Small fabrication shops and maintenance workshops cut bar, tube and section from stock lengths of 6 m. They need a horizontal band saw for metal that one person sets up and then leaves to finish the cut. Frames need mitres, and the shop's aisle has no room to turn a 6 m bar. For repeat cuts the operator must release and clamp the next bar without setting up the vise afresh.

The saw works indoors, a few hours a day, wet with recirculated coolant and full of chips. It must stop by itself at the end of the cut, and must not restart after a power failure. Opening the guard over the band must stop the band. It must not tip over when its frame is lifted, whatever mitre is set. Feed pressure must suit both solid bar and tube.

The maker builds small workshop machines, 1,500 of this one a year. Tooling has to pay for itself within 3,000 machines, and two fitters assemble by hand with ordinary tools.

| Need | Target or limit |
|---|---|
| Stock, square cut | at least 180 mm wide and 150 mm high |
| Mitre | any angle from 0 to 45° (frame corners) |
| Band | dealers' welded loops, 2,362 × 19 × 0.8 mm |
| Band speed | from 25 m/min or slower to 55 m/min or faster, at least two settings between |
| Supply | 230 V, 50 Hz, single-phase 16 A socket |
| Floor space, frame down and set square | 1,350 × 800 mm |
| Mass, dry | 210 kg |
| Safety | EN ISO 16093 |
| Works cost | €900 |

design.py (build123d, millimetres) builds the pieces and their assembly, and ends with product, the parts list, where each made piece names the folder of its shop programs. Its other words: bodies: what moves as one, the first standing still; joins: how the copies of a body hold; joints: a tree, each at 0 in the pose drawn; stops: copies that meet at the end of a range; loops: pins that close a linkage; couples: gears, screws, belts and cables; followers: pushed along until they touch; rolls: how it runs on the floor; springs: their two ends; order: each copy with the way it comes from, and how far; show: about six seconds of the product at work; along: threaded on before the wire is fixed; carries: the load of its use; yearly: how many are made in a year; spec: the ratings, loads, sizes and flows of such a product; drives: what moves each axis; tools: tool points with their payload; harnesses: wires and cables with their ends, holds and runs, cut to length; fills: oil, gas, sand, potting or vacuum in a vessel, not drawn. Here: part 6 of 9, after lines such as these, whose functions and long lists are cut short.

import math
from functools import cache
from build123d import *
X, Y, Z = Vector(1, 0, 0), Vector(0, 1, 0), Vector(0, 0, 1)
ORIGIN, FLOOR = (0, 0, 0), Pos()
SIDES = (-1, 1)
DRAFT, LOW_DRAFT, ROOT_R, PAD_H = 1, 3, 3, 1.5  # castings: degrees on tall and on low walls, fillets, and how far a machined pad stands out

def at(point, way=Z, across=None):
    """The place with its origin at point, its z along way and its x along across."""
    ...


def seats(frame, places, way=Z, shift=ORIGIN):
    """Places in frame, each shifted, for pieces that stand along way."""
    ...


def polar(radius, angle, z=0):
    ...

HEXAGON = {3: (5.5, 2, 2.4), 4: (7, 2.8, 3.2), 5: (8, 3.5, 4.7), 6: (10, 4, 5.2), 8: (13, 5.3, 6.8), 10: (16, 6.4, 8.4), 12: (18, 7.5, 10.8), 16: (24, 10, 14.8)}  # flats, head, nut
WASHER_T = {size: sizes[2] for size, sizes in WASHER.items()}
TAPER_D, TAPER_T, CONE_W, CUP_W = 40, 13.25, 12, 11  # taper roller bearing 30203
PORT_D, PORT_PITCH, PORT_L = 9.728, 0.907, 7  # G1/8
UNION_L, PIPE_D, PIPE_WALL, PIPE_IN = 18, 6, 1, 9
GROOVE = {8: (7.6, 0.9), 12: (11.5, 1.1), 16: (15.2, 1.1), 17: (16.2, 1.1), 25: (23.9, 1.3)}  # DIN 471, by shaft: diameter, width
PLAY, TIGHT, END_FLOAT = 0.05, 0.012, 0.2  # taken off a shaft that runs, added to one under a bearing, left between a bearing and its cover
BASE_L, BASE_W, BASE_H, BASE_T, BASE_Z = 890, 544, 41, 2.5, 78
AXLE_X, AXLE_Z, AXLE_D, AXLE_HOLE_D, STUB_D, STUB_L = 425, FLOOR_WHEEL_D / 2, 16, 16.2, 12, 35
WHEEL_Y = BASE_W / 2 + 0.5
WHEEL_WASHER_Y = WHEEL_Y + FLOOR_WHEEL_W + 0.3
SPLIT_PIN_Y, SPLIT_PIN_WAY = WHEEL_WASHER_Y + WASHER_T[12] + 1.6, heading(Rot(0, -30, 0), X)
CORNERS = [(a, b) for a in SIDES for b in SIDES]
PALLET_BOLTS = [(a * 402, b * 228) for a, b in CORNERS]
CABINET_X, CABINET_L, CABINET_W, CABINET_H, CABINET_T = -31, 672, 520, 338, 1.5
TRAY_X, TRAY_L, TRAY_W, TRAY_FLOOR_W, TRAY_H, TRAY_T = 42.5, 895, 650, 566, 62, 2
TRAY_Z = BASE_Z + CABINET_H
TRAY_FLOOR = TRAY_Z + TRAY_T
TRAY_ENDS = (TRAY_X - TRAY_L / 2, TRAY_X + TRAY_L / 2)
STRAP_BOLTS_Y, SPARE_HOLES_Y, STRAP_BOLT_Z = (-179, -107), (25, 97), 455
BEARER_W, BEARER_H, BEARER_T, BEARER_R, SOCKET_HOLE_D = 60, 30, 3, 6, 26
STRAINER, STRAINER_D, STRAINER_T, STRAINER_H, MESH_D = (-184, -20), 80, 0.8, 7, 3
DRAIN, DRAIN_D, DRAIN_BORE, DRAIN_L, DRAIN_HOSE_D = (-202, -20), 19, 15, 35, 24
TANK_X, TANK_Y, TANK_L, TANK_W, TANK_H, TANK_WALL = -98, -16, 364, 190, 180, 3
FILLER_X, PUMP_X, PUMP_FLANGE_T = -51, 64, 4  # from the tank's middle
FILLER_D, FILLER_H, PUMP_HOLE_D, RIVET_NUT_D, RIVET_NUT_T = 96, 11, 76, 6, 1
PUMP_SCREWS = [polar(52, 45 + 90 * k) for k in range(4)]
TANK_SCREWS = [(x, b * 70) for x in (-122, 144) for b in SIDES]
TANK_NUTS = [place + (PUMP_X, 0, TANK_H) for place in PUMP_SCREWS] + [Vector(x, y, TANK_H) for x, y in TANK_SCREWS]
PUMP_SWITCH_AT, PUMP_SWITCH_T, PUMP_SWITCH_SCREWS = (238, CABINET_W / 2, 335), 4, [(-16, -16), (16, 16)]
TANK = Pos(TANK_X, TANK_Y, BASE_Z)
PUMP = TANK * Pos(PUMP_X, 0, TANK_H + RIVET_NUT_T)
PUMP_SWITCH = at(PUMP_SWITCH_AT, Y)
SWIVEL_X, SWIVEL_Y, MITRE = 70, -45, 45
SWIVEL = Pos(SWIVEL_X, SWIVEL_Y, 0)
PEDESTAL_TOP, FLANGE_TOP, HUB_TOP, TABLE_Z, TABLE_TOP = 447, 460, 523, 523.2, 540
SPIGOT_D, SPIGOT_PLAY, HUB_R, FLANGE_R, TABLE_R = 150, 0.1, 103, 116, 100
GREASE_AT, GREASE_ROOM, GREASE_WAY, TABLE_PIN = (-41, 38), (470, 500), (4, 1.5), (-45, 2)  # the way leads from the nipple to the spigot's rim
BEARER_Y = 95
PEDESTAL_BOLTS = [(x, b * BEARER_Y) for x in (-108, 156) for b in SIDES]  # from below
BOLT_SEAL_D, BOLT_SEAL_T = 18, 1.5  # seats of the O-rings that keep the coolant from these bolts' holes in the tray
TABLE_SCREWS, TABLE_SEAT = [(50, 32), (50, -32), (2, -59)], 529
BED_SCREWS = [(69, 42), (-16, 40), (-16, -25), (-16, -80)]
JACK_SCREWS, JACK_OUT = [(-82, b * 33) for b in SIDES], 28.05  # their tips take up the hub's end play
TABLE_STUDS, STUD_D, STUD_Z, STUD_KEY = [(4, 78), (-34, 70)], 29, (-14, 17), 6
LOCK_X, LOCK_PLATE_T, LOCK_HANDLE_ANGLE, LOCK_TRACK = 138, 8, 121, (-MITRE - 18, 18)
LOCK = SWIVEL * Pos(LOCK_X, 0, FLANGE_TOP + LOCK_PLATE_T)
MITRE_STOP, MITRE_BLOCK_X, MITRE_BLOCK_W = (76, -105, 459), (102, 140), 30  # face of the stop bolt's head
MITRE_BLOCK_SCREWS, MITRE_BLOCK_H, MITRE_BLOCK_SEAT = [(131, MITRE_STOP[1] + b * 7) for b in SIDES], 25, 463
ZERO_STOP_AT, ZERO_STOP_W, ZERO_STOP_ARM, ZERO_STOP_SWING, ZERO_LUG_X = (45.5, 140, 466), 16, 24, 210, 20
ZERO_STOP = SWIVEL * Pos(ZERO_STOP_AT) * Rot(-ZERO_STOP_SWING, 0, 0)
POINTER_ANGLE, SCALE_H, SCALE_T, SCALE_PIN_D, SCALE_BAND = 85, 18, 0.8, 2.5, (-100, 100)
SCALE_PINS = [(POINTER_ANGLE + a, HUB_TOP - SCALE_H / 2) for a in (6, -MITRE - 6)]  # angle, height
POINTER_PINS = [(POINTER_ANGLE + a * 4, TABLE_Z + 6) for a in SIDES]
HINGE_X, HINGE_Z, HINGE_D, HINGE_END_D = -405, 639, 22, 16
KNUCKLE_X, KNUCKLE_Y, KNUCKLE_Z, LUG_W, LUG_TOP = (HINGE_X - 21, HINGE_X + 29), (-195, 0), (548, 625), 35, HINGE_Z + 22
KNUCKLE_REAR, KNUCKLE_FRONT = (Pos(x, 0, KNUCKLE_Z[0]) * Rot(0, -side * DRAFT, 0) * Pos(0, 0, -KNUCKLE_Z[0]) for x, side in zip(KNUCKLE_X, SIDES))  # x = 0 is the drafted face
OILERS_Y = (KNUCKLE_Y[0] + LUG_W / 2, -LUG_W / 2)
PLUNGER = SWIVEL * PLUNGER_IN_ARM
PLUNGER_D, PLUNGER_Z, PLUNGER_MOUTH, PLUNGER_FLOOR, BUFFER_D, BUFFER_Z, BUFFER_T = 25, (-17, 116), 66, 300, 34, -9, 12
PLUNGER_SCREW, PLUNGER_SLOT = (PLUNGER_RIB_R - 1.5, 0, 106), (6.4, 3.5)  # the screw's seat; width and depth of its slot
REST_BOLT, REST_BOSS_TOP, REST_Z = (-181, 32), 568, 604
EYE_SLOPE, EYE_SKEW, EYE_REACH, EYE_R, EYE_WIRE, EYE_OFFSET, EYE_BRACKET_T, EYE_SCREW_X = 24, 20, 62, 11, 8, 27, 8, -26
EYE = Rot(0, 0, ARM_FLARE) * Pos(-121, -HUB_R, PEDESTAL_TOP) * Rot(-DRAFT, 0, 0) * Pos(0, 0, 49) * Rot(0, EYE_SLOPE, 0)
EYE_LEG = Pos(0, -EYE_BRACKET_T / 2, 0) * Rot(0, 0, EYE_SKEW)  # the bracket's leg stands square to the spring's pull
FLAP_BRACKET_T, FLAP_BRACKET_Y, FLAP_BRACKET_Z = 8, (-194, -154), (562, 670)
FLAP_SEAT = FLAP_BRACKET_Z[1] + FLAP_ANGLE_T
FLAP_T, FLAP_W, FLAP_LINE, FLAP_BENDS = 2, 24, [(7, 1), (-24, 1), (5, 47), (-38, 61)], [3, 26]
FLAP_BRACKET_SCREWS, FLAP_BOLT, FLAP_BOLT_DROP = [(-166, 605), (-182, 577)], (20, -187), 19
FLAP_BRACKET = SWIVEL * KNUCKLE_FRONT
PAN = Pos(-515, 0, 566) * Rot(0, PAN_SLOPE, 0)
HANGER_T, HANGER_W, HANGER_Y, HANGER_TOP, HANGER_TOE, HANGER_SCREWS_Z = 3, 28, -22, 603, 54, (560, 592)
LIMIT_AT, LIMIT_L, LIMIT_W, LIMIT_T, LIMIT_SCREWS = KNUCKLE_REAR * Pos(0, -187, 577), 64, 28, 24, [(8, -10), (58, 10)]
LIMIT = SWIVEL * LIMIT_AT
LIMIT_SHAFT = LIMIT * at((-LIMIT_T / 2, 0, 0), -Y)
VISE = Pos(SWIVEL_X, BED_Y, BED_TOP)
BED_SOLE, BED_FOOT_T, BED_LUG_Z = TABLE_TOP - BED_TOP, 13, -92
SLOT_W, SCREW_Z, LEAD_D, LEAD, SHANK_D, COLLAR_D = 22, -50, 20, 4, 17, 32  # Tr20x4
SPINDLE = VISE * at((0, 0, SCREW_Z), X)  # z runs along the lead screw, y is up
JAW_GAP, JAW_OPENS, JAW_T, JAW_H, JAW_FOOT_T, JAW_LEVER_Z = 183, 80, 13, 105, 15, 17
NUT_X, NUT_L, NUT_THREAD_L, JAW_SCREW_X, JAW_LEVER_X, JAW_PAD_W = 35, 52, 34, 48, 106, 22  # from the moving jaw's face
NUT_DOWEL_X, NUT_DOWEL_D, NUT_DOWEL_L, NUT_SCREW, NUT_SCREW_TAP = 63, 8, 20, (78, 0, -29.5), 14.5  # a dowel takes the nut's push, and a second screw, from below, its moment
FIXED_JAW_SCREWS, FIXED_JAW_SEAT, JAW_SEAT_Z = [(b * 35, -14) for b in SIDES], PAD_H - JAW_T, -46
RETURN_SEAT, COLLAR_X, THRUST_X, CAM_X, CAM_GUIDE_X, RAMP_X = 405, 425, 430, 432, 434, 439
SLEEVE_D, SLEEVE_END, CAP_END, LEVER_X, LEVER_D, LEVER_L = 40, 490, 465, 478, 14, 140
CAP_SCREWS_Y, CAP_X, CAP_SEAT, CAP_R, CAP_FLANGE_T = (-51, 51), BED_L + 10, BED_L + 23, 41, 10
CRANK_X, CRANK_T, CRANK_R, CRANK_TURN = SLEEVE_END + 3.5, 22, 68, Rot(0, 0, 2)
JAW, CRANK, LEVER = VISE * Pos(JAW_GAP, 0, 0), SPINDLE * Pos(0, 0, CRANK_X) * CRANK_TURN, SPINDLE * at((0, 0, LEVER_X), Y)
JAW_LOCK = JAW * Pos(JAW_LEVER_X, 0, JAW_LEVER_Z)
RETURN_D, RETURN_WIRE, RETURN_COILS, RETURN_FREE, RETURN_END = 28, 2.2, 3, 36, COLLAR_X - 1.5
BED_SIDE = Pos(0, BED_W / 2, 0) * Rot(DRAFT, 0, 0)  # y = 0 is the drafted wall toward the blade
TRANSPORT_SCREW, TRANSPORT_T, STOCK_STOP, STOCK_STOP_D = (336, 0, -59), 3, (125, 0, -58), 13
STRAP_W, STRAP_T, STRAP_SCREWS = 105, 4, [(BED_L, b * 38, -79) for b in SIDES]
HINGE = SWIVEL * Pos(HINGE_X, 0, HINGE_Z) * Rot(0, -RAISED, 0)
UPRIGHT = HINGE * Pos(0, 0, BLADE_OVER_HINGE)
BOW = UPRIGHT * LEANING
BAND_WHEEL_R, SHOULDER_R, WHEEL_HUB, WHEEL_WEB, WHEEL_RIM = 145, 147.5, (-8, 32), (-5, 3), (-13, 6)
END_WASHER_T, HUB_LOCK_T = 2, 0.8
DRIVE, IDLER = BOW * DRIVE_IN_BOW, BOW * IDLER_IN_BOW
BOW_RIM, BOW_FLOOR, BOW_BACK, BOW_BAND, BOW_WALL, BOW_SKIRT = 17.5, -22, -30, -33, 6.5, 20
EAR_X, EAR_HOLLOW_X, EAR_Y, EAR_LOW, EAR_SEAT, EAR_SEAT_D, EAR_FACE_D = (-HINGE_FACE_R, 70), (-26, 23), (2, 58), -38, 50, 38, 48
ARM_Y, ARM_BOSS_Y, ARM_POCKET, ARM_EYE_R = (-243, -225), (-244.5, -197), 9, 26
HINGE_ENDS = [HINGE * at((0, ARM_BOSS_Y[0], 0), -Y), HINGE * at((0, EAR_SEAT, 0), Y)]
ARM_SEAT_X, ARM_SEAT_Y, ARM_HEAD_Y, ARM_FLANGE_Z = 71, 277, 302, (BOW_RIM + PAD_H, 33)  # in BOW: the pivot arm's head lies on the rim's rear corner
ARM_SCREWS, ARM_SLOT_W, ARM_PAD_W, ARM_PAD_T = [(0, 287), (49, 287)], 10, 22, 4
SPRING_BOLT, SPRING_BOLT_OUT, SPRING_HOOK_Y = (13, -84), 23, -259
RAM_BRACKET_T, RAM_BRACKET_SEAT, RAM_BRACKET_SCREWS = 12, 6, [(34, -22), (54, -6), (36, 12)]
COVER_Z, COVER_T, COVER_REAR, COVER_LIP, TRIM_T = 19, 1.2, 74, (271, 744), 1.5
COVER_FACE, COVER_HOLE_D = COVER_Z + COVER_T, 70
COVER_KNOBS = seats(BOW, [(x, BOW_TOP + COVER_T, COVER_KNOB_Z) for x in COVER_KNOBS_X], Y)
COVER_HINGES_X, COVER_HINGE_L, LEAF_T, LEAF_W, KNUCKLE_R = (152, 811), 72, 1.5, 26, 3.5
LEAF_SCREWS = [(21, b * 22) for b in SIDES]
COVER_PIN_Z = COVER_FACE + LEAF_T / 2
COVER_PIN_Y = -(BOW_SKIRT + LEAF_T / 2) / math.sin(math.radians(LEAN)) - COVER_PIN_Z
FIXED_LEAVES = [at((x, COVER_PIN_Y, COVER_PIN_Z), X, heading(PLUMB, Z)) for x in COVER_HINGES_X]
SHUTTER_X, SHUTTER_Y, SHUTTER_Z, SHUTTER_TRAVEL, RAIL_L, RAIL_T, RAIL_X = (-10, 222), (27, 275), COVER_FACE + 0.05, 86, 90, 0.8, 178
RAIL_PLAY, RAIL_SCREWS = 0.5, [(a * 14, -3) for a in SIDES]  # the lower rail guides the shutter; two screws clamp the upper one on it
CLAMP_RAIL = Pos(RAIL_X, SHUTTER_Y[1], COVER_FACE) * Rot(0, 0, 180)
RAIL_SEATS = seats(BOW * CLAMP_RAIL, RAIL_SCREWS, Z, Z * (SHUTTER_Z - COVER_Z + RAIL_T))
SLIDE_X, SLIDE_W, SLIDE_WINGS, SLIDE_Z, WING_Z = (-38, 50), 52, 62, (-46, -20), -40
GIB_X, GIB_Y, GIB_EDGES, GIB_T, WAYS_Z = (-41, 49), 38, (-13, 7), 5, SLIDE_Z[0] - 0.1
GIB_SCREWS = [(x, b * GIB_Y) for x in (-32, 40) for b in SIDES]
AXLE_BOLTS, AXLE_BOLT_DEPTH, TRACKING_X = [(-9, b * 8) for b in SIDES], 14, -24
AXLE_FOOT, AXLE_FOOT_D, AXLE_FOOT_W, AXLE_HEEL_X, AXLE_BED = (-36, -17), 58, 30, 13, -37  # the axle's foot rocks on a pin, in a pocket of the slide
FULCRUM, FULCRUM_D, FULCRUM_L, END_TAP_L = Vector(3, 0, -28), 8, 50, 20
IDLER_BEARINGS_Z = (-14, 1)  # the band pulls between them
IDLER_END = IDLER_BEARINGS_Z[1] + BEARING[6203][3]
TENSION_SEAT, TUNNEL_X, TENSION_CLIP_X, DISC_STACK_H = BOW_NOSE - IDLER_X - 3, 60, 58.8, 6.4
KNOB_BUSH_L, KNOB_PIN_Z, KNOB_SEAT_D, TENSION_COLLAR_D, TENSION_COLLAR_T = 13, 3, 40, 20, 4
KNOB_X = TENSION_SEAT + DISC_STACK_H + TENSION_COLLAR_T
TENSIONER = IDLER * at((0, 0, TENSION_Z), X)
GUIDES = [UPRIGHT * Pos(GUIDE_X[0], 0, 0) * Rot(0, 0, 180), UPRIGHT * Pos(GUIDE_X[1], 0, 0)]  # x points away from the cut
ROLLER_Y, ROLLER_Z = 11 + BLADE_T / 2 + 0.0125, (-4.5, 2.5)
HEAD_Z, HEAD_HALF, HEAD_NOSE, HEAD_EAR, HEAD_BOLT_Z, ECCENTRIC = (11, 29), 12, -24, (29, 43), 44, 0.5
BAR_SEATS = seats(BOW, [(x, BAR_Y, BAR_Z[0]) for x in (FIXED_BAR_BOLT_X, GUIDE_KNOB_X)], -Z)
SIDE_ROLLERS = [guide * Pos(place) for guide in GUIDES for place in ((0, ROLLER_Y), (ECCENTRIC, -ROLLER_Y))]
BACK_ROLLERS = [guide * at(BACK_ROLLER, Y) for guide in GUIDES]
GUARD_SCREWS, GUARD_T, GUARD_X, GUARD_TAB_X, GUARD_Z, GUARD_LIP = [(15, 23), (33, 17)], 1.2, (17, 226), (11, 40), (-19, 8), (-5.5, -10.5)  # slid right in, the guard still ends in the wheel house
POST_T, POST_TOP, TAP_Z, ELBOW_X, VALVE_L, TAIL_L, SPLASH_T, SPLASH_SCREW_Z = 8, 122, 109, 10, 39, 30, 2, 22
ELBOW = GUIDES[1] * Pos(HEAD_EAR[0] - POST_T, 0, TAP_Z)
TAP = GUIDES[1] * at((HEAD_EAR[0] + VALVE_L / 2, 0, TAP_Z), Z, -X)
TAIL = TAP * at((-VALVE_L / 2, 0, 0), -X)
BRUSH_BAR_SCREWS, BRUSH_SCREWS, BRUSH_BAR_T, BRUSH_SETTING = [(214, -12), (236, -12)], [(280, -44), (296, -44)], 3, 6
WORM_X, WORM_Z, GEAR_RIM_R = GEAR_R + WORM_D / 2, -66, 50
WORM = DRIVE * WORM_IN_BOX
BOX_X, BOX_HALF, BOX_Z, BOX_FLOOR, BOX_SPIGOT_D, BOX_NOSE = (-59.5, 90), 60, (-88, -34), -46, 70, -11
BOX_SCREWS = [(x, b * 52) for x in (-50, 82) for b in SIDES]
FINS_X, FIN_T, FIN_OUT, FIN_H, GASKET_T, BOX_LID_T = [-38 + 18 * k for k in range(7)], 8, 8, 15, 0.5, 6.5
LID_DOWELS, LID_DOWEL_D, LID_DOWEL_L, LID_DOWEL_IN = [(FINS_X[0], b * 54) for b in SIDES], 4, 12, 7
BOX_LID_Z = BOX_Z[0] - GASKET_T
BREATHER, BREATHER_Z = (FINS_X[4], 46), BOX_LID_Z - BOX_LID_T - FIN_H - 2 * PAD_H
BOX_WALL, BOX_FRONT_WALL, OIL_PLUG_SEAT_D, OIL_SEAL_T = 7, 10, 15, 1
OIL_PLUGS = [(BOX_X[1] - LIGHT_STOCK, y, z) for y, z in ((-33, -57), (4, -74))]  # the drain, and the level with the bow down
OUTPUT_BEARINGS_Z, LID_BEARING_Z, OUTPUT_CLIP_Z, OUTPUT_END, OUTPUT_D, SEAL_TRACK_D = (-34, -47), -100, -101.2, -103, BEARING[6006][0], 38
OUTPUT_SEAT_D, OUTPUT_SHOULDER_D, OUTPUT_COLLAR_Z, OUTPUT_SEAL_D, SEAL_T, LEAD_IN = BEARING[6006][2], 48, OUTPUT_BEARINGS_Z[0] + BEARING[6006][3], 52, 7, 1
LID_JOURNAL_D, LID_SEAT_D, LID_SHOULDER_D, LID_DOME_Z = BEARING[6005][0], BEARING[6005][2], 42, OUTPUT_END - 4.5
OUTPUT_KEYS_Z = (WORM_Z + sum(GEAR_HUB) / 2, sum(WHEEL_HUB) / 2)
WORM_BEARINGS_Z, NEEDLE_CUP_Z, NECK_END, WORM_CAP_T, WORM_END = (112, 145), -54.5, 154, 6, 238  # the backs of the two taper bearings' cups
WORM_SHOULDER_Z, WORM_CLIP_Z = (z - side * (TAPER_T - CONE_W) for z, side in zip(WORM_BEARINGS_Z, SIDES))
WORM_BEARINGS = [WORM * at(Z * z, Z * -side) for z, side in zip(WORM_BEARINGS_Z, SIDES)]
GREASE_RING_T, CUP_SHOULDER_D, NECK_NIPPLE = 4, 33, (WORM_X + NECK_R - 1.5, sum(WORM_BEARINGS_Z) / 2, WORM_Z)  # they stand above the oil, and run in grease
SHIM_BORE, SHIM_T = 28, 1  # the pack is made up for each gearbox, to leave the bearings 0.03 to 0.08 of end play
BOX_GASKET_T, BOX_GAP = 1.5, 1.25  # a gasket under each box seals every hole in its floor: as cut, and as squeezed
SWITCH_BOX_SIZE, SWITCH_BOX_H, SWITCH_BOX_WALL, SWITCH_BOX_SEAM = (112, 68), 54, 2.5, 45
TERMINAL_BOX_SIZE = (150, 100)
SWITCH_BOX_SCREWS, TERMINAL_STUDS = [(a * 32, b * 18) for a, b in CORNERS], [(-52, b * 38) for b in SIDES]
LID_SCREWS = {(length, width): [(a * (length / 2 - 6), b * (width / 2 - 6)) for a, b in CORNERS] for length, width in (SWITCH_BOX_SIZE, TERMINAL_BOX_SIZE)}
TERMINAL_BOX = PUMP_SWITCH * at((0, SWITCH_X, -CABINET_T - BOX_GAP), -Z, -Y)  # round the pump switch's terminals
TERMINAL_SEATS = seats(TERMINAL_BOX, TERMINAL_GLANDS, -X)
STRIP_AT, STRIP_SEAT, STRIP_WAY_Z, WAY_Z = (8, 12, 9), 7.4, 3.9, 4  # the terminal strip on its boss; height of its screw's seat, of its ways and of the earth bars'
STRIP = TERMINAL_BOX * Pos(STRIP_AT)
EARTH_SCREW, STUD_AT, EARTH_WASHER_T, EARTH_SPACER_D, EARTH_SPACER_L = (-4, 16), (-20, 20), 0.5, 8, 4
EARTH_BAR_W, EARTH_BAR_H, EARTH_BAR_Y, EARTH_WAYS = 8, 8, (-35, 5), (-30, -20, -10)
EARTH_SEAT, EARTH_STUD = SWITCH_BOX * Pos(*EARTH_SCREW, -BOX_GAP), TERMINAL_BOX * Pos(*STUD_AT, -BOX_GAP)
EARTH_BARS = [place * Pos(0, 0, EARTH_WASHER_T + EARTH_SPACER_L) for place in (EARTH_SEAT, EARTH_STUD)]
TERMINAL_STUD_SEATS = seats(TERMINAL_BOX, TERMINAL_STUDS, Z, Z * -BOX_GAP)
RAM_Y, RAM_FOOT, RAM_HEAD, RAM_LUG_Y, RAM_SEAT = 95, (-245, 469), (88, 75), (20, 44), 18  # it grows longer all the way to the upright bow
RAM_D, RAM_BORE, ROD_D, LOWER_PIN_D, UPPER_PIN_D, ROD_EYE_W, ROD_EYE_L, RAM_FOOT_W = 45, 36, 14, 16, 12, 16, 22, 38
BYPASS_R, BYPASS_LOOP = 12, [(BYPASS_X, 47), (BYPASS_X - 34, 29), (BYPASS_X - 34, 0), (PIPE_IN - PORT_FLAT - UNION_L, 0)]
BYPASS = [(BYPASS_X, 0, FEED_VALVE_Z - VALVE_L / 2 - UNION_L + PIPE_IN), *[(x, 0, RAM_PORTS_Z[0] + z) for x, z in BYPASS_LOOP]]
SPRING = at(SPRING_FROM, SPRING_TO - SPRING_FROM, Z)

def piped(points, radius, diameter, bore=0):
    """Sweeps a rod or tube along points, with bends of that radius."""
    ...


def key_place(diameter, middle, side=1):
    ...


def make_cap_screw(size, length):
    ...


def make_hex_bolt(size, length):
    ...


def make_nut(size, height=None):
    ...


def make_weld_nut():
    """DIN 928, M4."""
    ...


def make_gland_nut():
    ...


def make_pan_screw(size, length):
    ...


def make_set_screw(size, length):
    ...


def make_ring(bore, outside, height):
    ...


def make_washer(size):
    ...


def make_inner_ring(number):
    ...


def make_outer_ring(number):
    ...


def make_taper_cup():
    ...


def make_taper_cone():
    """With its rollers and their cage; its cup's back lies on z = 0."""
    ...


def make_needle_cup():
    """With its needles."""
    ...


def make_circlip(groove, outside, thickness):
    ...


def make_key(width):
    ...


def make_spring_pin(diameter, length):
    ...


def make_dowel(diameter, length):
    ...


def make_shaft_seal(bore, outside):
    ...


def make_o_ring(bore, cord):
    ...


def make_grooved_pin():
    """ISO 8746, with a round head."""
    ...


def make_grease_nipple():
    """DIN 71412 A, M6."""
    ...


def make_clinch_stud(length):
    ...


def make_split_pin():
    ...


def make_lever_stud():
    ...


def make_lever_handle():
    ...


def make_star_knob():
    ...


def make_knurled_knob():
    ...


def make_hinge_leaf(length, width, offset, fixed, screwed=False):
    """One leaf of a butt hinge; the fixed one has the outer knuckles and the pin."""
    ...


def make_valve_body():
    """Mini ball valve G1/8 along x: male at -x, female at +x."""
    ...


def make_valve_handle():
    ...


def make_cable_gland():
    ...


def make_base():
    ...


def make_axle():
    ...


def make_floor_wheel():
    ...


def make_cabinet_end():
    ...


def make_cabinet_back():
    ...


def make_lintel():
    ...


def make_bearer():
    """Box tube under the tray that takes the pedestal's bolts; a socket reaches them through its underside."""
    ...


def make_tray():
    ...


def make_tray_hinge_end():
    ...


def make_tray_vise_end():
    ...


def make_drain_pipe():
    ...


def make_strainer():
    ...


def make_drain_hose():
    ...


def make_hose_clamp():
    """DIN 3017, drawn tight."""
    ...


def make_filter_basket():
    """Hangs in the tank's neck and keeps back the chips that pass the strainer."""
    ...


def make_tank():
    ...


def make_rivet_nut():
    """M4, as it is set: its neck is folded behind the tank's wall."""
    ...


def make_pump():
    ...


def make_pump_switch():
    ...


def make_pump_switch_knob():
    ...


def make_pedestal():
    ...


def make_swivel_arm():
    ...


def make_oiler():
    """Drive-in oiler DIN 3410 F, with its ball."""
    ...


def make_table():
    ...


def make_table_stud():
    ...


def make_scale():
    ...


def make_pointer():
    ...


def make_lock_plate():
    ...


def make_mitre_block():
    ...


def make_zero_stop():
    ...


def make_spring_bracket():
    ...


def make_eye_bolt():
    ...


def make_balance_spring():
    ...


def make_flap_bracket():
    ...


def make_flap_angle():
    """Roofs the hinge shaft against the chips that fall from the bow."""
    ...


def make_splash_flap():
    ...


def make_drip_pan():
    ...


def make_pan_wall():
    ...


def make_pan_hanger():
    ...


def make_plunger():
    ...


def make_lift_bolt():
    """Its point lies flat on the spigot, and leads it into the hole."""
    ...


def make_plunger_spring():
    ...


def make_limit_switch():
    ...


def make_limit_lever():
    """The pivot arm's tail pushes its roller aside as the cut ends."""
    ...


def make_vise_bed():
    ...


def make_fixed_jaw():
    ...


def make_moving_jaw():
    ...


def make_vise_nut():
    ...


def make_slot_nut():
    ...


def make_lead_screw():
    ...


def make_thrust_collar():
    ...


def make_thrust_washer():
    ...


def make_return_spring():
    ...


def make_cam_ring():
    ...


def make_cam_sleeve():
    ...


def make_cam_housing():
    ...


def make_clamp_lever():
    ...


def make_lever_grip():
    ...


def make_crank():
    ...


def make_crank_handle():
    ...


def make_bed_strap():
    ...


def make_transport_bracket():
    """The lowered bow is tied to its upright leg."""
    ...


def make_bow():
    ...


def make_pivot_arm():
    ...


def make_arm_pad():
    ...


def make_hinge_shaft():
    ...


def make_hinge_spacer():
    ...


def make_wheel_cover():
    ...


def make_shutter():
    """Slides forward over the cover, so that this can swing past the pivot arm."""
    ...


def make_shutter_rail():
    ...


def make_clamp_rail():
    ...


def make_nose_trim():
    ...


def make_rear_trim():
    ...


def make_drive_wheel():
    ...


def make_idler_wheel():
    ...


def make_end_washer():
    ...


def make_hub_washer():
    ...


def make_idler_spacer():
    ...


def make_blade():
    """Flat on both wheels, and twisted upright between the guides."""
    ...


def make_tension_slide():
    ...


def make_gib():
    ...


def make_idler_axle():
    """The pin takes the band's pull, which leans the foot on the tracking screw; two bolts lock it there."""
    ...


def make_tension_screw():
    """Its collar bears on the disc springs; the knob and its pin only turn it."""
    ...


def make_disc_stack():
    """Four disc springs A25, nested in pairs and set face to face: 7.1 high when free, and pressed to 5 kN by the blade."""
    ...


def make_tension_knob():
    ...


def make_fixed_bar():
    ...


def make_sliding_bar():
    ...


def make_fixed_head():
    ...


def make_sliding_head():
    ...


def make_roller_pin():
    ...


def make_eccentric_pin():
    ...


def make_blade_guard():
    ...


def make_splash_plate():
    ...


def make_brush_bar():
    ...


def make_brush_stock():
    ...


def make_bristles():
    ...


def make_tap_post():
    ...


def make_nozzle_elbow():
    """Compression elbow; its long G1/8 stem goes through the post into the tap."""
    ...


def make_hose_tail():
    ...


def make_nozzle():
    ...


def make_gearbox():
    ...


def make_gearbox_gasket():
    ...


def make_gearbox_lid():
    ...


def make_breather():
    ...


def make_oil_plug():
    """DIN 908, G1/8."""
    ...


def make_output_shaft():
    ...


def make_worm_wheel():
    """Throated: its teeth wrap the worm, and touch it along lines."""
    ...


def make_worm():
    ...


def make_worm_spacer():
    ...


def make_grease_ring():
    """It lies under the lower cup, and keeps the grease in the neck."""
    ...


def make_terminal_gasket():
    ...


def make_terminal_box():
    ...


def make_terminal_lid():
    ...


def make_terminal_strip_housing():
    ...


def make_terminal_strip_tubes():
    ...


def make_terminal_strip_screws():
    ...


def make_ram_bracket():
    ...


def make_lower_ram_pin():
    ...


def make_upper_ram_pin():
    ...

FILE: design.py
def make_bypass_pipe():
    with BuildPart() as pipe:
        piped(BYPASS, BYPASS_R, PIPE_D, PIPE_D - 2 * PIPE_WALL)
    return pipe.part


# ======== Assembly

if __name__ == "__main__":
    assembly = Compound(children=[
        Pos(0, 0, BASE_Z) * make_base(),  # Base-1
        *[at((a * AXLE_X, 0, AXLE_Z), Y, SPLIT_PIN_WAY) * make_axle() for a in SIDES],  # Axle
        *[at((a * AXLE_X, b * WHEEL_Y, AXLE_Z), Y * b) * make_floor_wheel() for a, b in CORNERS],  # Floor wheel
        *[at((a * AXLE_X, b * WHEEL_WASHER_Y, AXLE_Z), Y * b) * make_washer(12) for a, b in CORNERS],  # Axle washer
        *[at((a * AXLE_X, b * SPLIT_PIN_Y, AXLE_Z), SPLIT_PIN_WAY) * make_split_pin() for a, b in CORNERS],  # Split pin
        *[place * make_washer(8) for place in seats(FLOOR, PALLET_BOLTS, Z, Z * BASE_Z)],  # Pallet washer
        *[place * make_hex_bolt(8, 20) for place in seats(FLOOR, PALLET_BOLTS, Z, Z * (BASE_Z + WASHER_T[8]))],  # Pallet bolt
        *[place * make_nut(8) for place in seats(FLOOR, PALLET_BOLTS, -Z, Z * (BASE_Z - BASE_T))],  # Pallet nut
        *[Pos(CABINET_X, 0, BASE_Z + CABINET_H / 2) * Rot(0, turn, 0) * make_cabinet_end() for turn in (180, 0)],  # Cabinet end
        Pos(CABINET_X, CABINET_W / 2, BASE_Z) * make_cabinet_back(),  # Cabinet back-1
        Pos(CABINET_X, -CABINET_W / 2, TRAY_Z) * make_lintel(),  # Lintel-1
        *[Pos(CABINET_X, SWIVEL_Y + b * BEARER_Y, TRAY_Z) * make_bearer() for b in SIDES],  # Bearer
        Pos(0, 0, TRAY_Z) * make_tray(),  # Tray-1
        Pos(TRAY_ENDS[0], 0, TRAY_Z) * make_tray_hinge_end(),  # Tray hinge end-1
        Pos(TRAY_ENDS[1] - TRAY_T, 0, TRAY_Z) * make_tray_vise_end(),  # Tray vise end-1
        at((*DRAIN, TRAY_Z), -Z) * make_drain_pipe(),  # Drain pipe-1
        Pos(*DRAIN, TRAY_Z) * make_drain_hose(),  # Drain hose-1
        Pos(*DRAIN, TRAY_Z - DRAIN_L + 12) * make_hose_clamp(),  # Hose clamp-1
        Pos(*STRAINER, TRAY_FLOOR) * make_strainer(),  # Strainer-1
        Pos(*STRAINER, TRAY_FLOOR + STRAINER_T) * make_cap_screw(6, 12),  # Strainer screw-1
        at((*STRAINER, TRAY_Z), -Z) * make_nut(6),  # Strainer nut-1
        TANK * make_tank(),  # Tank-1
        TANK * Pos(FILLER_X, 0, TANK_H + FILLER_H) * make_filter_basket(),  # Filter basket-1
        *[place * make_rivet_nut() for place in seats(TANK, TANK_NUTS)],  # Rivet nut
        *[place * make_cap_screw(4, 12) for place in seats(TANK, TANK_SCREWS, Z, Z * (TANK_H + RIVET_NUT_T))],  # Tank screw
        PUMP * make_pump(),  # Pump-1
        *[place * make_pan_screw(4, 16) for place in seats(PUMP, PUMP_SCREWS, Z, Z * PUMP_FLANGE_T)],  # Pump screw
        PUMP_SWITCH * make_pump_switch(),  # Pump switch-1

        PUMP_SWITCH * make_pump_switch_knob(),  # Pump switch knob-1
        *[place * make_pan_screw(4, 16) for place in seats(PUMP_SWITCH, PUMP_SWITCH_SCREWS, Z, Z * PUMP_SWITCH_T)],  # Pump switch screw
        TERMINAL_BOX * make_terminal_box(),  # Terminal box-1
        TERMINAL_BOX * Pos(0, 0, -BOX_GAP) * make_terminal_gasket(),  # Terminal gasket-1
        *[place * Pos(0, 0, -CABINET_T) * make_clinch_stud(10) for place in TERMINAL_STUD_SEATS],  # Terminal box stud
        *[place * make_nut(4) for place in seats(TERMINAL_BOX, TERMINAL_STUDS, Z, Z * SWITCH_BOX_WALL)],  # Terminal box nut
        *[place * make_nut(4) for place in seats(PUMP_SWITCH, PUMP_SWITCH_SCREWS, -Z, -Z * (CABINET_T + BOX_GAP + SWITCH_BOX_WALL))],  # Pump switch nut
        *[place * make_cable_gland() for place in TERMINAL_SEATS],  # Terminal gland
        *[place * at(Z * -SWITCH_BOX_WALL, -Z) * make_gland_nut() for place in TERMINAL_SEATS],  # Terminal gland nut
        TERMINAL_BOX * make_terminal_lid(),  # Terminal lid-1
        *[place * make_pan_screw(2.9, 9.5) for place in seats(TERMINAL_BOX, LID_SCREWS[TERMINAL_BOX_SIZE], Z, Z * (SWITCH_BOX_SEAM + SWITCH_BOX_WALL))],  # Terminal lid screw
        EARTH_STUD * Pos(0, 0, -CABINET_T) * make_clinch_stud(20),  # Earth stud-1
        EARTH_BARS[1] * Pos(0, 0, EARTH_BAR_H + EARTH_WASHER_T) * make_nut(4),  # Earth nut-1
        STRIP * make_terminal_strip_housing(),  # Terminal strip housing-1
        STRIP * make_terminal_strip_tubes(),  # Terminal strip tubes-1
        STRIP * make_terminal_strip_screws(),  # Terminal strip screws-1
        STRIP * Pos(0, 0, STRIP_SEAT) * make_pan_screw(2.9, 13),  # Strip screw-1

        SWIVEL * make_pedestal(),  # Pedestal-1
        *[place * make_o_ring(14, 2) for place in seats(SWIVEL, PEDESTAL_BOLTS, Z, Z * (TRAY_FLOOR + BOLT_SEAL_T / 2))],  # Pedestal seal
        *[place * make_washer(10) for place in seats(SWIVEL, PEDESTAL_BOLTS, -Z, Z * (TRAY_Z - BEARER_T))],  # Pedestal washer
        *[place * make_hex_bolt(10, 25) for place in seats(SWIVEL, PEDESTAL_BOLTS, -Z, Z * (TRAY_Z - BEARER_T - WASHER_T[10]))],  # Pedestal screw
        SWIVEL * make_swivel_arm(),  # Swivel arm-1
        *[SWIVEL * Pos(HINGE_X, y, LUG_TOP) * make_oiler() for y in OILERS_Y],  # Oiler
        SWIVEL * make_table(),  # Table-1
        *[place * make_cap_screw(10, 20) for place in seats(SWIVEL, TABLE_SCREWS, Z, Z * TABLE_SEAT)],  # Table screw
        SWIVEL * Pos(*TABLE_PIN, TABLE_Z) * make_spring_pin(6, 30),  # Table pin-1
        SWIVEL * Pos(*GREASE_AT, TABLE_TOP) * make_grease_nipple(),  # Grease nipple-1
        *[place * make_table_stud() for place in seats(SWIVEL, TABLE_STUDS, Z, Z * TABLE_TOP)],  # Table stud
        *[place * make_cap_screw(8, 45) for place in seats(SWIVEL, JACK_SCREWS, Z, Z * (TABLE_TOP + JACK_OUT))],  # Jack screw
        SWIVEL * make_scale(),  # Scale-1
        *[SWIVEL * at(polar(TABLE_R + SCALE_T, angle, z), polar(1, angle)) * make_grooved_pin() for angle, z in SCALE_PINS],  # Scale pin
        SWIVEL * make_pointer(),  # Pointer-1
        *[SWIVEL * at(polar(TABLE_R + SCALE_T, angle, z), polar(1, angle)) * make_grooved_pin() for angle, z in POINTER_PINS],  # Pointer pin
        SWIVEL * Pos(LOCK_X, 0, FLANGE_TOP) * make_lock_plate(),  # Lock plate-1
        LOCK * make_lever_stud(),  # Lock stud-1
        LOCK * Rot(0, 0, LOCK_HANDLE_ANGLE) * make_lever_handle(),  # Lock handle-1
        SWIVEL * make_mitre_block(),  # Mitre block-1
        *[place * make_cap_screw(6, 25) for place in seats(SWIVEL, MITRE_BLOCK_SCREWS, Z, Z * MITRE_BLOCK_SEAT)],  # Mitre block screw
        SWIVEL * at(Vector(MITRE_STOP) + X * HEXAGON[8][1], -X) * make_hex_bolt(8, 35),  # Mitre stop bolt-1
        SWIVEL * at((MITRE_BLOCK_X[0], *MITRE_STOP[1:]), -X) * make_nut(8),  # Mitre stop nut-1
        ZERO_STOP * make_zero_stop(),  # Zero stop-1
        ZERO_STOP * at(ORIGIN, X) * make_spring_pin(6, 40),  # Zero stop pin-1
        ZERO_STOP * at((ZERO_LUG_X + HEXAGON[6][1] - ZERO_STOP_AT[0], -ZERO_STOP_ARM, 0), -X) * make_hex_bolt(6, 30),  # Zero stop bolt-1
        ZERO_STOP * at((-ZERO_STOP_W / 2, -ZERO_STOP_ARM, 0), -X) * make_nut(6),  # Zero stop nut-1
        SWIVEL * EYE * make_spring_bracket(),  # Spring bracket-1
        SWIVEL * EYE * at((EYE_SCREW_X, -EYE_BRACKET_T, 0), -Y) * make_hex_bolt(8, 20),  # Spring bracket bolt-1
        SWIVEL * EYE * EYE_LEG * Pos(-EYE_REACH, -EYE_OFFSET, 0) * make_eye_bolt(),  # Eye bolt-1
        *[SWIVEL * EYE * EYE_LEG * at((a * EYE_BRACKET_T / 2, -EYE_OFFSET, 0), X * a) * make_nut(10) for a in SIDES],  # Eye bolt nut
        SPRING * make_balance_spring(),  # Balance spring-1
        FLAP_BRACKET * make_flap_bracket(),  # Flap bracket-1
        FLAP_BRACKET * make_flap_angle(),  # Flap angle-1
        *[FLAP_BRACKET * at((FLAP_BRACKET_T, y, z), X) * make_hex_bolt(8, 20) for y, z in FLAP_BRACKET_SCREWS],  # Flap bracket bolt
        FLAP_BRACKET * Pos(*FLAP_BOLT, FLAP_SEAT) * make_splash_flap(),  # Splash flap-1
        FLAP_BRACKET * at((*FLAP_BOLT, FLAP_SEAT - FLAP_BOLT_DROP), -Z) * make_hex_bolt(6, 30),  # Splash flap bolt-1
        FLAP_BRACKET * Pos(*FLAP_BOLT, FLAP_SEAT + FLAP_T) * Rot(0, 0, 90) * make_nut(6),  # Splash flap nut-1
        SWIVEL * PAN * make_drip_pan(),  # Drip pan-1
        SWIVEL * PAN * make_pan_wall(),  # Pan wall-1
        SWIVEL * KNUCKLE_REAR * make_pan_hanger(),  # Pan hanger-1
        *[SWIVEL * KNUCKLE_REAR * at((-HANGER_T, HANGER_Y, z), -X) * make_hex_bolt(8, 16) for z in HANGER_SCREWS_Z],  # Hanger bolt
        PLUNGER * make_plunger(),  # Plunger-1
        PLUNGER * Pos(0, 0, BUFFER_Z) * make_ring(PLUNGER_D - 0.5, BUFFER_D, BUFFER_T),  # Buffer-1
        PLUNGER * make_lift_bolt(),  # Lift bolt-1
        PLUNGER * Pos(0, 0, PLUNGER_Z[1]) * make_plunger_spring(),  # Plunger spring-1
        PLUNGER * at(PLUNGER_SCREW, X) * make_cap_screw(6, 12),  # Plunger screw-1
        LIMIT * make_limit_switch(),  # Limit switch-1
        LIMIT_SHAFT * make_limit_lever(),  # Limit lever-1
        *[LIMIT * at((-LIMIT_T, y, z), -X) * make_pan_screw(4, 35) for y, z in LIMIT_SCREWS],  # Limit switch screw
        SWIVEL * Pos(*REST_BOLT, REST_Z - HEXAGON[10][1]) * make_hex_bolt(10, 50),  # Rest bolt-1
        SWIVEL * Pos(*REST_BOLT, REST_BOSS_TOP) * make_nut(10),  # Rest nut-1
        SWIVEL * at((RAM_FOOT[0], RAM_LUG_Y[1], RAM_FOOT[1]), Y) * make_lower_ram_pin(),  # Lower ram pin-1

        VISE * make_vise_bed(),  # Vise bed-1
        *[place * make_washer(8) for place in seats(SWIVEL, BED_SCREWS, Z, Z * (TABLE_TOP + BED_FOOT_T))],  # Bed washer
        *[place * make_cap_screw(8, 25) for place in seats(SWIVEL, BED_SCREWS, Z, Z * (TABLE_TOP + BED_FOOT_T + WASHER_T[8]))],  # Bed screw
        VISE * make_fixed_jaw(),  # Fixed jaw-1
        *[VISE * at((FIXED_JAW_SEAT, y, z), -X) * make_cap_screw(10, 30) for y, z in FIXED_JAW_SCREWS],  # Fixed jaw screw
        JAW * make_moving_jaw(),  # Moving jaw-1
        JAW * make_vise_nut(),  # Vise nut-1
        JAW * Pos(JAW_SCREW_X, 0, JAW_LEVER_Z) * make_washer(10),  # Moving jaw washer-1
        JAW * Pos(JAW_SCREW_X, 0, JAW_LEVER_Z + WASHER_T[10]) * make_cap_screw(10, 40),  # Moving jaw screw-1
        JAW * Pos(NUT_DOWEL_X, 0, -NUT_DOWEL_L / 2) * make_dowel(NUT_DOWEL_D, NUT_DOWEL_L),  # Nut dowel-1
        JAW * at(NUT_SCREW, -Z) * make_cap_screw(8, 40),  # Nut screw-1
        JAW * Pos(JAW_LEVER_X, 0, 0) * make_slot_nut(),  # Slot nut-1
        JAW_LOCK * make_lever_stud(),  # Jaw stud-1
        JAW_LOCK * Rot(0, 0, 180) * make_lever_handle(),  # Jaw handle-1
        SPINDLE * CRANK_TURN * make_lead_screw(),  # Lead screw-1
        SPINDLE * Pos(0, 0, COLLAR_X) * make_thrust_collar(),  # Thrust collar-1
        SPINDLE * Pos(0, 0, RETURN_SEAT) * make_return_spring(),  # Return spring-1
        SPINDLE * Pos(0, 0, RETURN_END) * make_ring(LEAD_D + 0.1, RETURN_D, COLLAR_X - RETURN_END),  # Spring ring-1
        SPINDLE * Pos(0, 0, THRUST_X) * make_thrust_washer(),  # Thrust washer-1
        SPINDLE * make_cam_ring(),  # Cam ring-1
        SPINDLE * make_cam_sleeve(),  # Cam sleeve-1
        SPINDLE * make_cam_housing(),  # Cam housing-1
        *[SPINDLE * Pos(y, 0, CAP_SEAT) * make_cap_screw(8, 25) for y in CAP_SCREWS_Y],  # Cam housing screw
        SPINDLE * at((0, -33, CAM_GUIDE_X), -Y) * make_spring_pin(6, 20),  # Cam guide pin-1
        LEVER * make_clamp_lever(),  # Clamp lever-1
        LEVER * Pos(0, 0, LEVER_L) * make_lever_grip(),  # Lever grip-1
        CRANK * make_crank(),  # Crank-1
        CRANK * at((0, 0, CRANK_T / 2), Y) * make_spring_pin(5, 45),  # Crank pin-1
        CRANK * Pos(CRANK_R, 0, CRANK_T) * make_crank_handle(),  # Crank handle-1
        VISE * make_bed_strap(),  # Bed strap-1
        *[place * make_hex_bolt(8, 12) for place in seats(VISE, STRAP_SCREWS, -X, -X * STRAP_T)],  # Strap top bolt
        *[at((TRAY_ENDS[1], y, STRAP_BOLT_Z), X) * make_hex_bolt(8, 16) for y in STRAP_BOLTS_Y],  # Strap foot bolt
        *[at((TRAY_ENDS[1] - TRAY_T - STRAP_T, y, STRAP_BOLT_Z), -X) * make_nut(8) for y in STRAP_BOLTS_Y],  # Strap nut
        VISE * BED_SIDE * make_transport_bracket(),  # Transport bracket-1
        VISE * BED_SIDE * at(Vector(TRANSPORT_SCREW) + Y * TRANSPORT_T, Y) * make_cap_screw(6, 12),  # Transport screw-1

        BOW * make_bow(),  # Bow-1
        HINGE * at(ORIGIN, Y) * make_hinge_shaft(),  # Hinge shaft-1
        *[HINGE * at((0, y, 0), way) * make_hinge_spacer() for y, way in ((ARM_BOSS_Y[1], Y), (EAR_Y[0], -Y))],  # Hinge spacer
        *[place * make_washer(16) for place in HINGE_ENDS],  # Hinge washer
        *[place * Pos(0, 0, WASHER_T[16]) * make_nut(16) for place in HINGE_ENDS],  # Hinge nut
        UPRIGHT * make_pivot_arm(),  # Pivot arm-1
        BOW * Pos(0, 0, ARM_FLANGE_Z[1]) * make_arm_pad(),  # Arm pad-1
        *[place * make_cap_screw(8, 35) for place in seats(BOW, ARM_SCREWS, Z, Z * (ARM_FLANGE_Z[1] + ARM_PAD_T))],  # Arm bolt
        UPRIGHT * at((SPRING_BOLT[0], ARM_Y[0] - SPRING_BOLT_OUT, SPRING_BOLT[1]), -Y) * make_hex_bolt(10, 40),  # Spring bolt-1
        UPRIGHT * at((SPRING_BOLT[0], ARM_BOSS_Y[0], SPRING_BOLT[1]), -Y) * make_nut(10),  # Spring bolt nut-1
        UPRIGHT * Pos(0, EAR_Y[1], 0) * make_ram_bracket(),  # Ram bracket-1
        *[UPRIGHT * at((x, EAR_Y[1] + RAM_BRACKET_SEAT, z), Y) * make_cap_screw(8, 20) for x, z in RAM_BRACKET_SCREWS],  # Ram bracket screw
        UPRIGHT * at((RAM_HEAD[0], EAR_Y[1] + RAM_BRACKET_T, RAM_HEAD[1]), Y) * make_upper_ram_pin(),  # Upper ram pin-1
        UPRIGHT * at((RAM_HEAD[0], EAR_Y[1], RAM_HEAD[1]), -Y) * make_nut(UPPER_PIN_D),  # Ram pin nut-1

        BOW * make_wheel_cover(),  # Wheel cover-1
        BOW * make_nose_trim(),  # Nose trim-1
        BOW * make_rear_trim(),  # Rear trim-1
        BOW * make_shutter(),  # Shutter-1
        BOW * Pos(RAIL_X, SHUTTER_Y[0], COVER_FACE) * make_shutter_rail(),  # Shutter rail-1
        BOW * CLAMP_RAIL * make_clamp_rail(),  # Clamp rail-1
        *[place * make_weld_nut() for place in seats(BOW * CLAMP_RAIL, RAIL_SCREWS, -Z, Z * -COVER_T)],  # Weld nut
        *[place * make_pan_screw(4, 8) for place in RAIL_SEATS],  # Rail screw
        *[BOW * leaf * make_hinge_leaf(COVER_HINGE_L, LEAF_W, 0, True, True) for leaf in FIXED_LEAVES],  # Bow hinge leaf
        *[BOW * at((x, COVER_PIN_Y, COVER_PIN_Z), X, Y) * make_hinge_leaf(COVER_HINGE_L, LEAF_W, 0, False) for x in COVER_HINGES_X],  # Cover hinge leaf
        *[BOW * leaf * at((x, -LEAF_T / 2, z), -Y) * make_pan_screw(5, 8) for leaf in FIXED_LEAVES for x, z in LEAF_SCREWS],  # Hinge leaf screw
        *[place * make_knurled_knob() for place in COVER_KNOBS],  # Cover knob

        DRIVE * make_drive_wheel(),  # Drive wheel-1
        *[DRIVE * key_place(OUTPUT_D, OUTPUT_KEYS_Z[1], side) * make_key(8) for side in SIDES],  # Drive wheel key
        DRIVE * Pos(0, 0, WHEEL_HUB[1]) * make_hub_washer(),  # Hub washer-1
        DRIVE * Pos(0, 0, WHEEL_HUB[1] + END_WASHER_T) * make_ring(8.4, 15, HUB_LOCK_T),  # Hub lock washer-1
        DRIVE * Pos(0, 0, WHEEL_HUB[1] + END_WASHER_T + HUB_LOCK_T) * make_hex_bolt(8, 16),  # Hub bolt-1
        IDLER * make_idler_wheel(),  # Idler wheel-1
        *[IDLER * Pos(0, 0, z) * make_inner_ring(6203) for z in IDLER_BEARINGS_Z],  # Idler bearing inner
        *[IDLER * Pos(0, 0, z) * make_outer_ring(6203) for z in IDLER_BEARINGS_Z],  # Idler bearing outer
        IDLER * at((0, 0, IDLER_BEARINGS_Z[1]), -Z) * make_idler_spacer(),  # Idler spacer-1
        IDLER * Pos(0, 0, IDLER_END) * make_end_washer(),  # Idler washer-1
        IDLER * Pos(0, 0, IDLER_END + END_WASHER_T) * make_hex_bolt(8, 16),  # Idler bolt-1
        BOW * make_blade(),  # Blade-1
        IDLER * make_tension_slide(),  # Tension slide-1
        *[IDLER * Pos(0, b * GIB_Y, WAYS_Z - GIB_T / 2) * Rot(90 - 90 * b, 0, 0) * make_gib() for b in SIDES],  # Gib
        *[place * make_cap_screw(6, 16) for place in seats(IDLER, GIB_SCREWS, -Z, Z * (WAYS_Z - GIB_T))],  # Gib screw
        IDLER * make_idler_axle(),  # Idler axle-1
        *[place * make_hex_bolt(6, 20) for place in seats(IDLER, AXLE_BOLTS, -Z, Z * SLIDE_Z[0])],  # Idler axle bolt
        IDLER * at((TRACKING_X, 0, AXLE_FOOT[0] - 20), -Z) * make_set_screw(8, 20),  # Tracking screw-1
        IDLER * at((TRACKING_X, 0, SLIDE_Z[0]), -Z) * make_nut(8),  # Tracking nut-1
        IDLER * at(FULCRUM - Y * FULCRUM_L / 2, Y) * make_dowel(FULCRUM_D, FULCRUM_L),  # Fulcrum pin-1
        TENSIONER * make_tension_screw(),  # Tension screw-1
        TENSIONER * Pos(0, 0, TENSION_CLIP_X) * make_circlip(GROOVE[12][0], 17, 1),  # Tension circlip-1
        TENSIONER * Pos(0, 0, TENSION_SEAT) * make_disc_stack(),  # Disc springs-1
        TENSIONER * Pos(0, 0, KNOB_X) * make_tension_knob(),  # Tension knob-1
        TENSIONER * at((0, 0, KNOB_X + KNOB_PIN_Z), X) * make_spring_pin(3, 26),  # Tension knob pin-1

        BOW * make_fixed_bar(),  # Fixed bar-1
        BOW * make_sliding_bar(),  # Sliding bar-1
        *[place * make_washer(10) for place in BAR_SEATS],  # Bar washer
        BAR_SEATS[0] * Pos(0, 0, WASHER_T[10]) * make_hex_bolt(10, 30),  # Fixed bar bolt-1
        BAR_SEATS[1] * Pos(0, 0, WASHER_T[10]) * make_star_knob(),  # Guide knob-1
        GUIDES[0] * make_fixed_head(),  # Fixed head-1
        GUIDES[1] * make_sliding_head(),  # Sliding head-1
        GUIDES[0] * at((HEAD_EAR[0], 0, HEAD_BOLT_Z), -X) * make_cap_screw(8, 25),  # Fixed head screw-1
        GUIDES[1] * at((HEAD_EAR[0] - POST_T, 0, HEAD_BOLT_Z), -X) * make_cap_screw(8, 35),  # Sliding head screw-1
        *[guide * Pos(0, ROLLER_Y, 0) * make_roller_pin() for guide in GUIDES],  # Roller pin
        *[guide * Pos(0, -ROLLER_Y, 0) * make_eccentric_pin() for guide in GUIDES],  # Eccentric pin
        *[guide * Pos(0, b * ROLLER_Y, HEAD_Z[1]) * make_nut(10, 5) for guide in GUIDES for b in SIDES],  # Roller nut
        *[place * Pos(0, 0, z) * make_inner_ring(608) for place in SIDE_ROLLERS for z in ROLLER_Z],  # Side roller inner
        *[place * Pos(0, 0, z) * make_outer_ring(608) for place in SIDE_ROLLERS for z in ROLLER_Z],  # Side roller outer
        *[place * at((0, 0, ROLLER_Z[0]), -Z) * make_circlip(GROOVE[8][0], 11, 0.8) for place in SIDE_ROLLERS],  # Roller circlip
        *[place * Pos(0, 0, -3.5) * make_inner_ring(608) for place in BACK_ROLLERS],  # Back roller inner

        *[place * Pos(0, 0, -3.5) * make_outer_ring(608) for place in BACK_ROLLERS],  # Back roller outer
        *[place * Pos(0, 0, -HEAD_HALF) * make_dowel(8, 2 * HEAD_HALF) for place in BACK_ROLLERS],  # Back roller pin
        GUIDES[1] * make_blade_guard(),  # Blade guard-1
        *[GUIDES[1] * at((x, HEAD_HALF + GUARD_T, z), Y) * make_pan_screw(4, 8) for x, z in GUARD_SCREWS],  # Blade guard screw
        GUIDES[0] * make_splash_plate(),  # Splash plate-1
        GUIDES[0] * at((HEAD_NOSE - SPLASH_T, 0, SPLASH_SCREW_Z), -X) * make_pan_screw(4, 8),  # Splash plate screw-1
        UPRIGHT * make_brush_bar(),  # Brush bar-1
        *[UPRIGHT * at((x, BOW_SKIRT + BRUSH_BAR_T, z), Y) * make_pan_screw(5, 10) for x, z in BRUSH_BAR_SCREWS],  # Brush bar screw
        UPRIGHT * make_brush_stock(),  # Brush stock-1
        UPRIGHT * make_bristles(),  # Bristles-1
        *[UPRIGHT * at((x, BOW_SKIRT + BRUSH_BAR_T, z), Y) * make_pan_screw(4, 16) for x, z in BRUSH_SCREWS],  # Brush screw
        GUIDES[1] * Pos(HEAD_EAR[0], 0, 0) * make_tap_post(),  # Tap post-1
        ELBOW * make_nozzle_elbow(),  # Nozzle elbow-1
        ELBOW * Pos(POST_T / 2, 0, PORT_D / 2 + 12) * make_set_screw(4, 12),  # Nozzle set screw-1
        ELBOW * make_nozzle(),  # Nozzle-1
        TAP * make_valve_body(),  # Tap body-1
        TAP * make_valve_handle(),  # Tap handle-1
        TAIL * make_hose_tail(),  # Hose tail-1

        DRIVE * make_gearbox(),  # Gearbox-1
        *[place * make_cap_screw(8, 25) for place in seats(DRIVE, BOX_SCREWS, Z, Z * (BOW_FLOOR - PAD_H))],  # Gearbox screw
        *[place * make_dowel(LID_DOWEL_D, LID_DOWEL_L) for place in seats(DRIVE, LID_DOWELS, -Z, Z * (BOX_Z[0] + LID_DOWEL_IN))],  # Lid dowel
        DRIVE * Pos(0, 0, BOX_LID_Z) * make_gearbox_gasket(),  # Gearbox gasket-1
        DRIVE * make_gearbox_lid(),  # Gearbox lid-1
        *[place * make_cap_screw(6, 16) for place in seats(DRIVE, BOX_SCREWS, -Z, Z * (BOX_LID_Z - BOX_LID_T))],  # Gearbox lid screw
        DRIVE * at((*BREATHER, BREATHER_Z), -Z) * make_breather(),  # Breather-1
        *[place * make_ring(10.2, 13.5, OIL_SEAL_T) for place in seats(DRIVE, OIL_PLUGS, X)],  # Oil plug seal
        *[place * make_oil_plug() for place in seats(DRIVE, OIL_PLUGS, X, X * OIL_SEAL_T)],  # Oil plug
        DRIVE * make_output_shaft(),  # Output shaft-1
        DRIVE * Pos(0, 0, WORM_Z) * make_worm_wheel(),  # Worm wheel-1
        *[DRIVE * key_place(OUTPUT_D, OUTPUT_KEYS_Z[0], side) * make_key(8) for side in SIDES],  # Worm wheel key
        *[DRIVE * Pos(0, 0, z) * make_inner_ring(6006) for z in OUTPUT_BEARINGS_Z],  # Output bearing inner
        *[DRIVE * Pos(0, 0, z) * make_outer_ring(6006) for z in OUTPUT_BEARINGS_Z],  # Output bearing outer
        DRIVE * Pos(0, 0, LID_BEARING_Z) * make_inner_ring(6005),  # Lid bearing inner-1
        DRIVE * Pos(0, 0, LID_BEARING_Z) * make_outer_ring(6005),  # Lid bearing outer-1
        DRIVE * Pos(0, 0, OUTPUT_CLIP_Z) * make_circlip(GROOVE[LID_JOURNAL_D][0], 30, 1.2),  # Output circlip-1
        DRIVE * at((0, 0, BOX_NOSE), -Z) * make_shaft_seal(SEAL_TRACK_D, OUTPUT_SEAL_D),  # Output seal-1
        WORM * make_worm(),  # Worm-1
        WORM * Pos(0, 0, NEEDLE_CUP_Z) * make_needle_cup(),  # Needle bearing-1
        WORM * Pos(0, 0, WORM_BEARINGS_Z[0] - GREASE_RING_T) * make_grease_ring(),  # Grease ring-1
        DRIVE * at(NECK_NIPPLE, X) * make_grease_nipple(),  # Neck nipple-1
        *[place * make_taper_cone() for place in WORM_BEARINGS],  # Worm bearing inner
        *[place * make_taper_cup() for place in WORM_BEARINGS],  # Worm bearing outer
        WORM * Pos(0, 0, WORM_BEARINGS_Z[0] + TAPER_T) * make_worm_spacer(),  # Worm spacer-1
        WORM * Pos(0, 0, WORM_CLIP_Z) * make_circlip(GROOVE[17][0], 22, 1),  # Worm circlip-1
        WORM * Pos(0, 0, WORM_BEARINGS_Z[1]) * make_ring(SHIM_BORE, TAPER_D - 2 * PLAY, SHIM_T),  # Worm shims-1
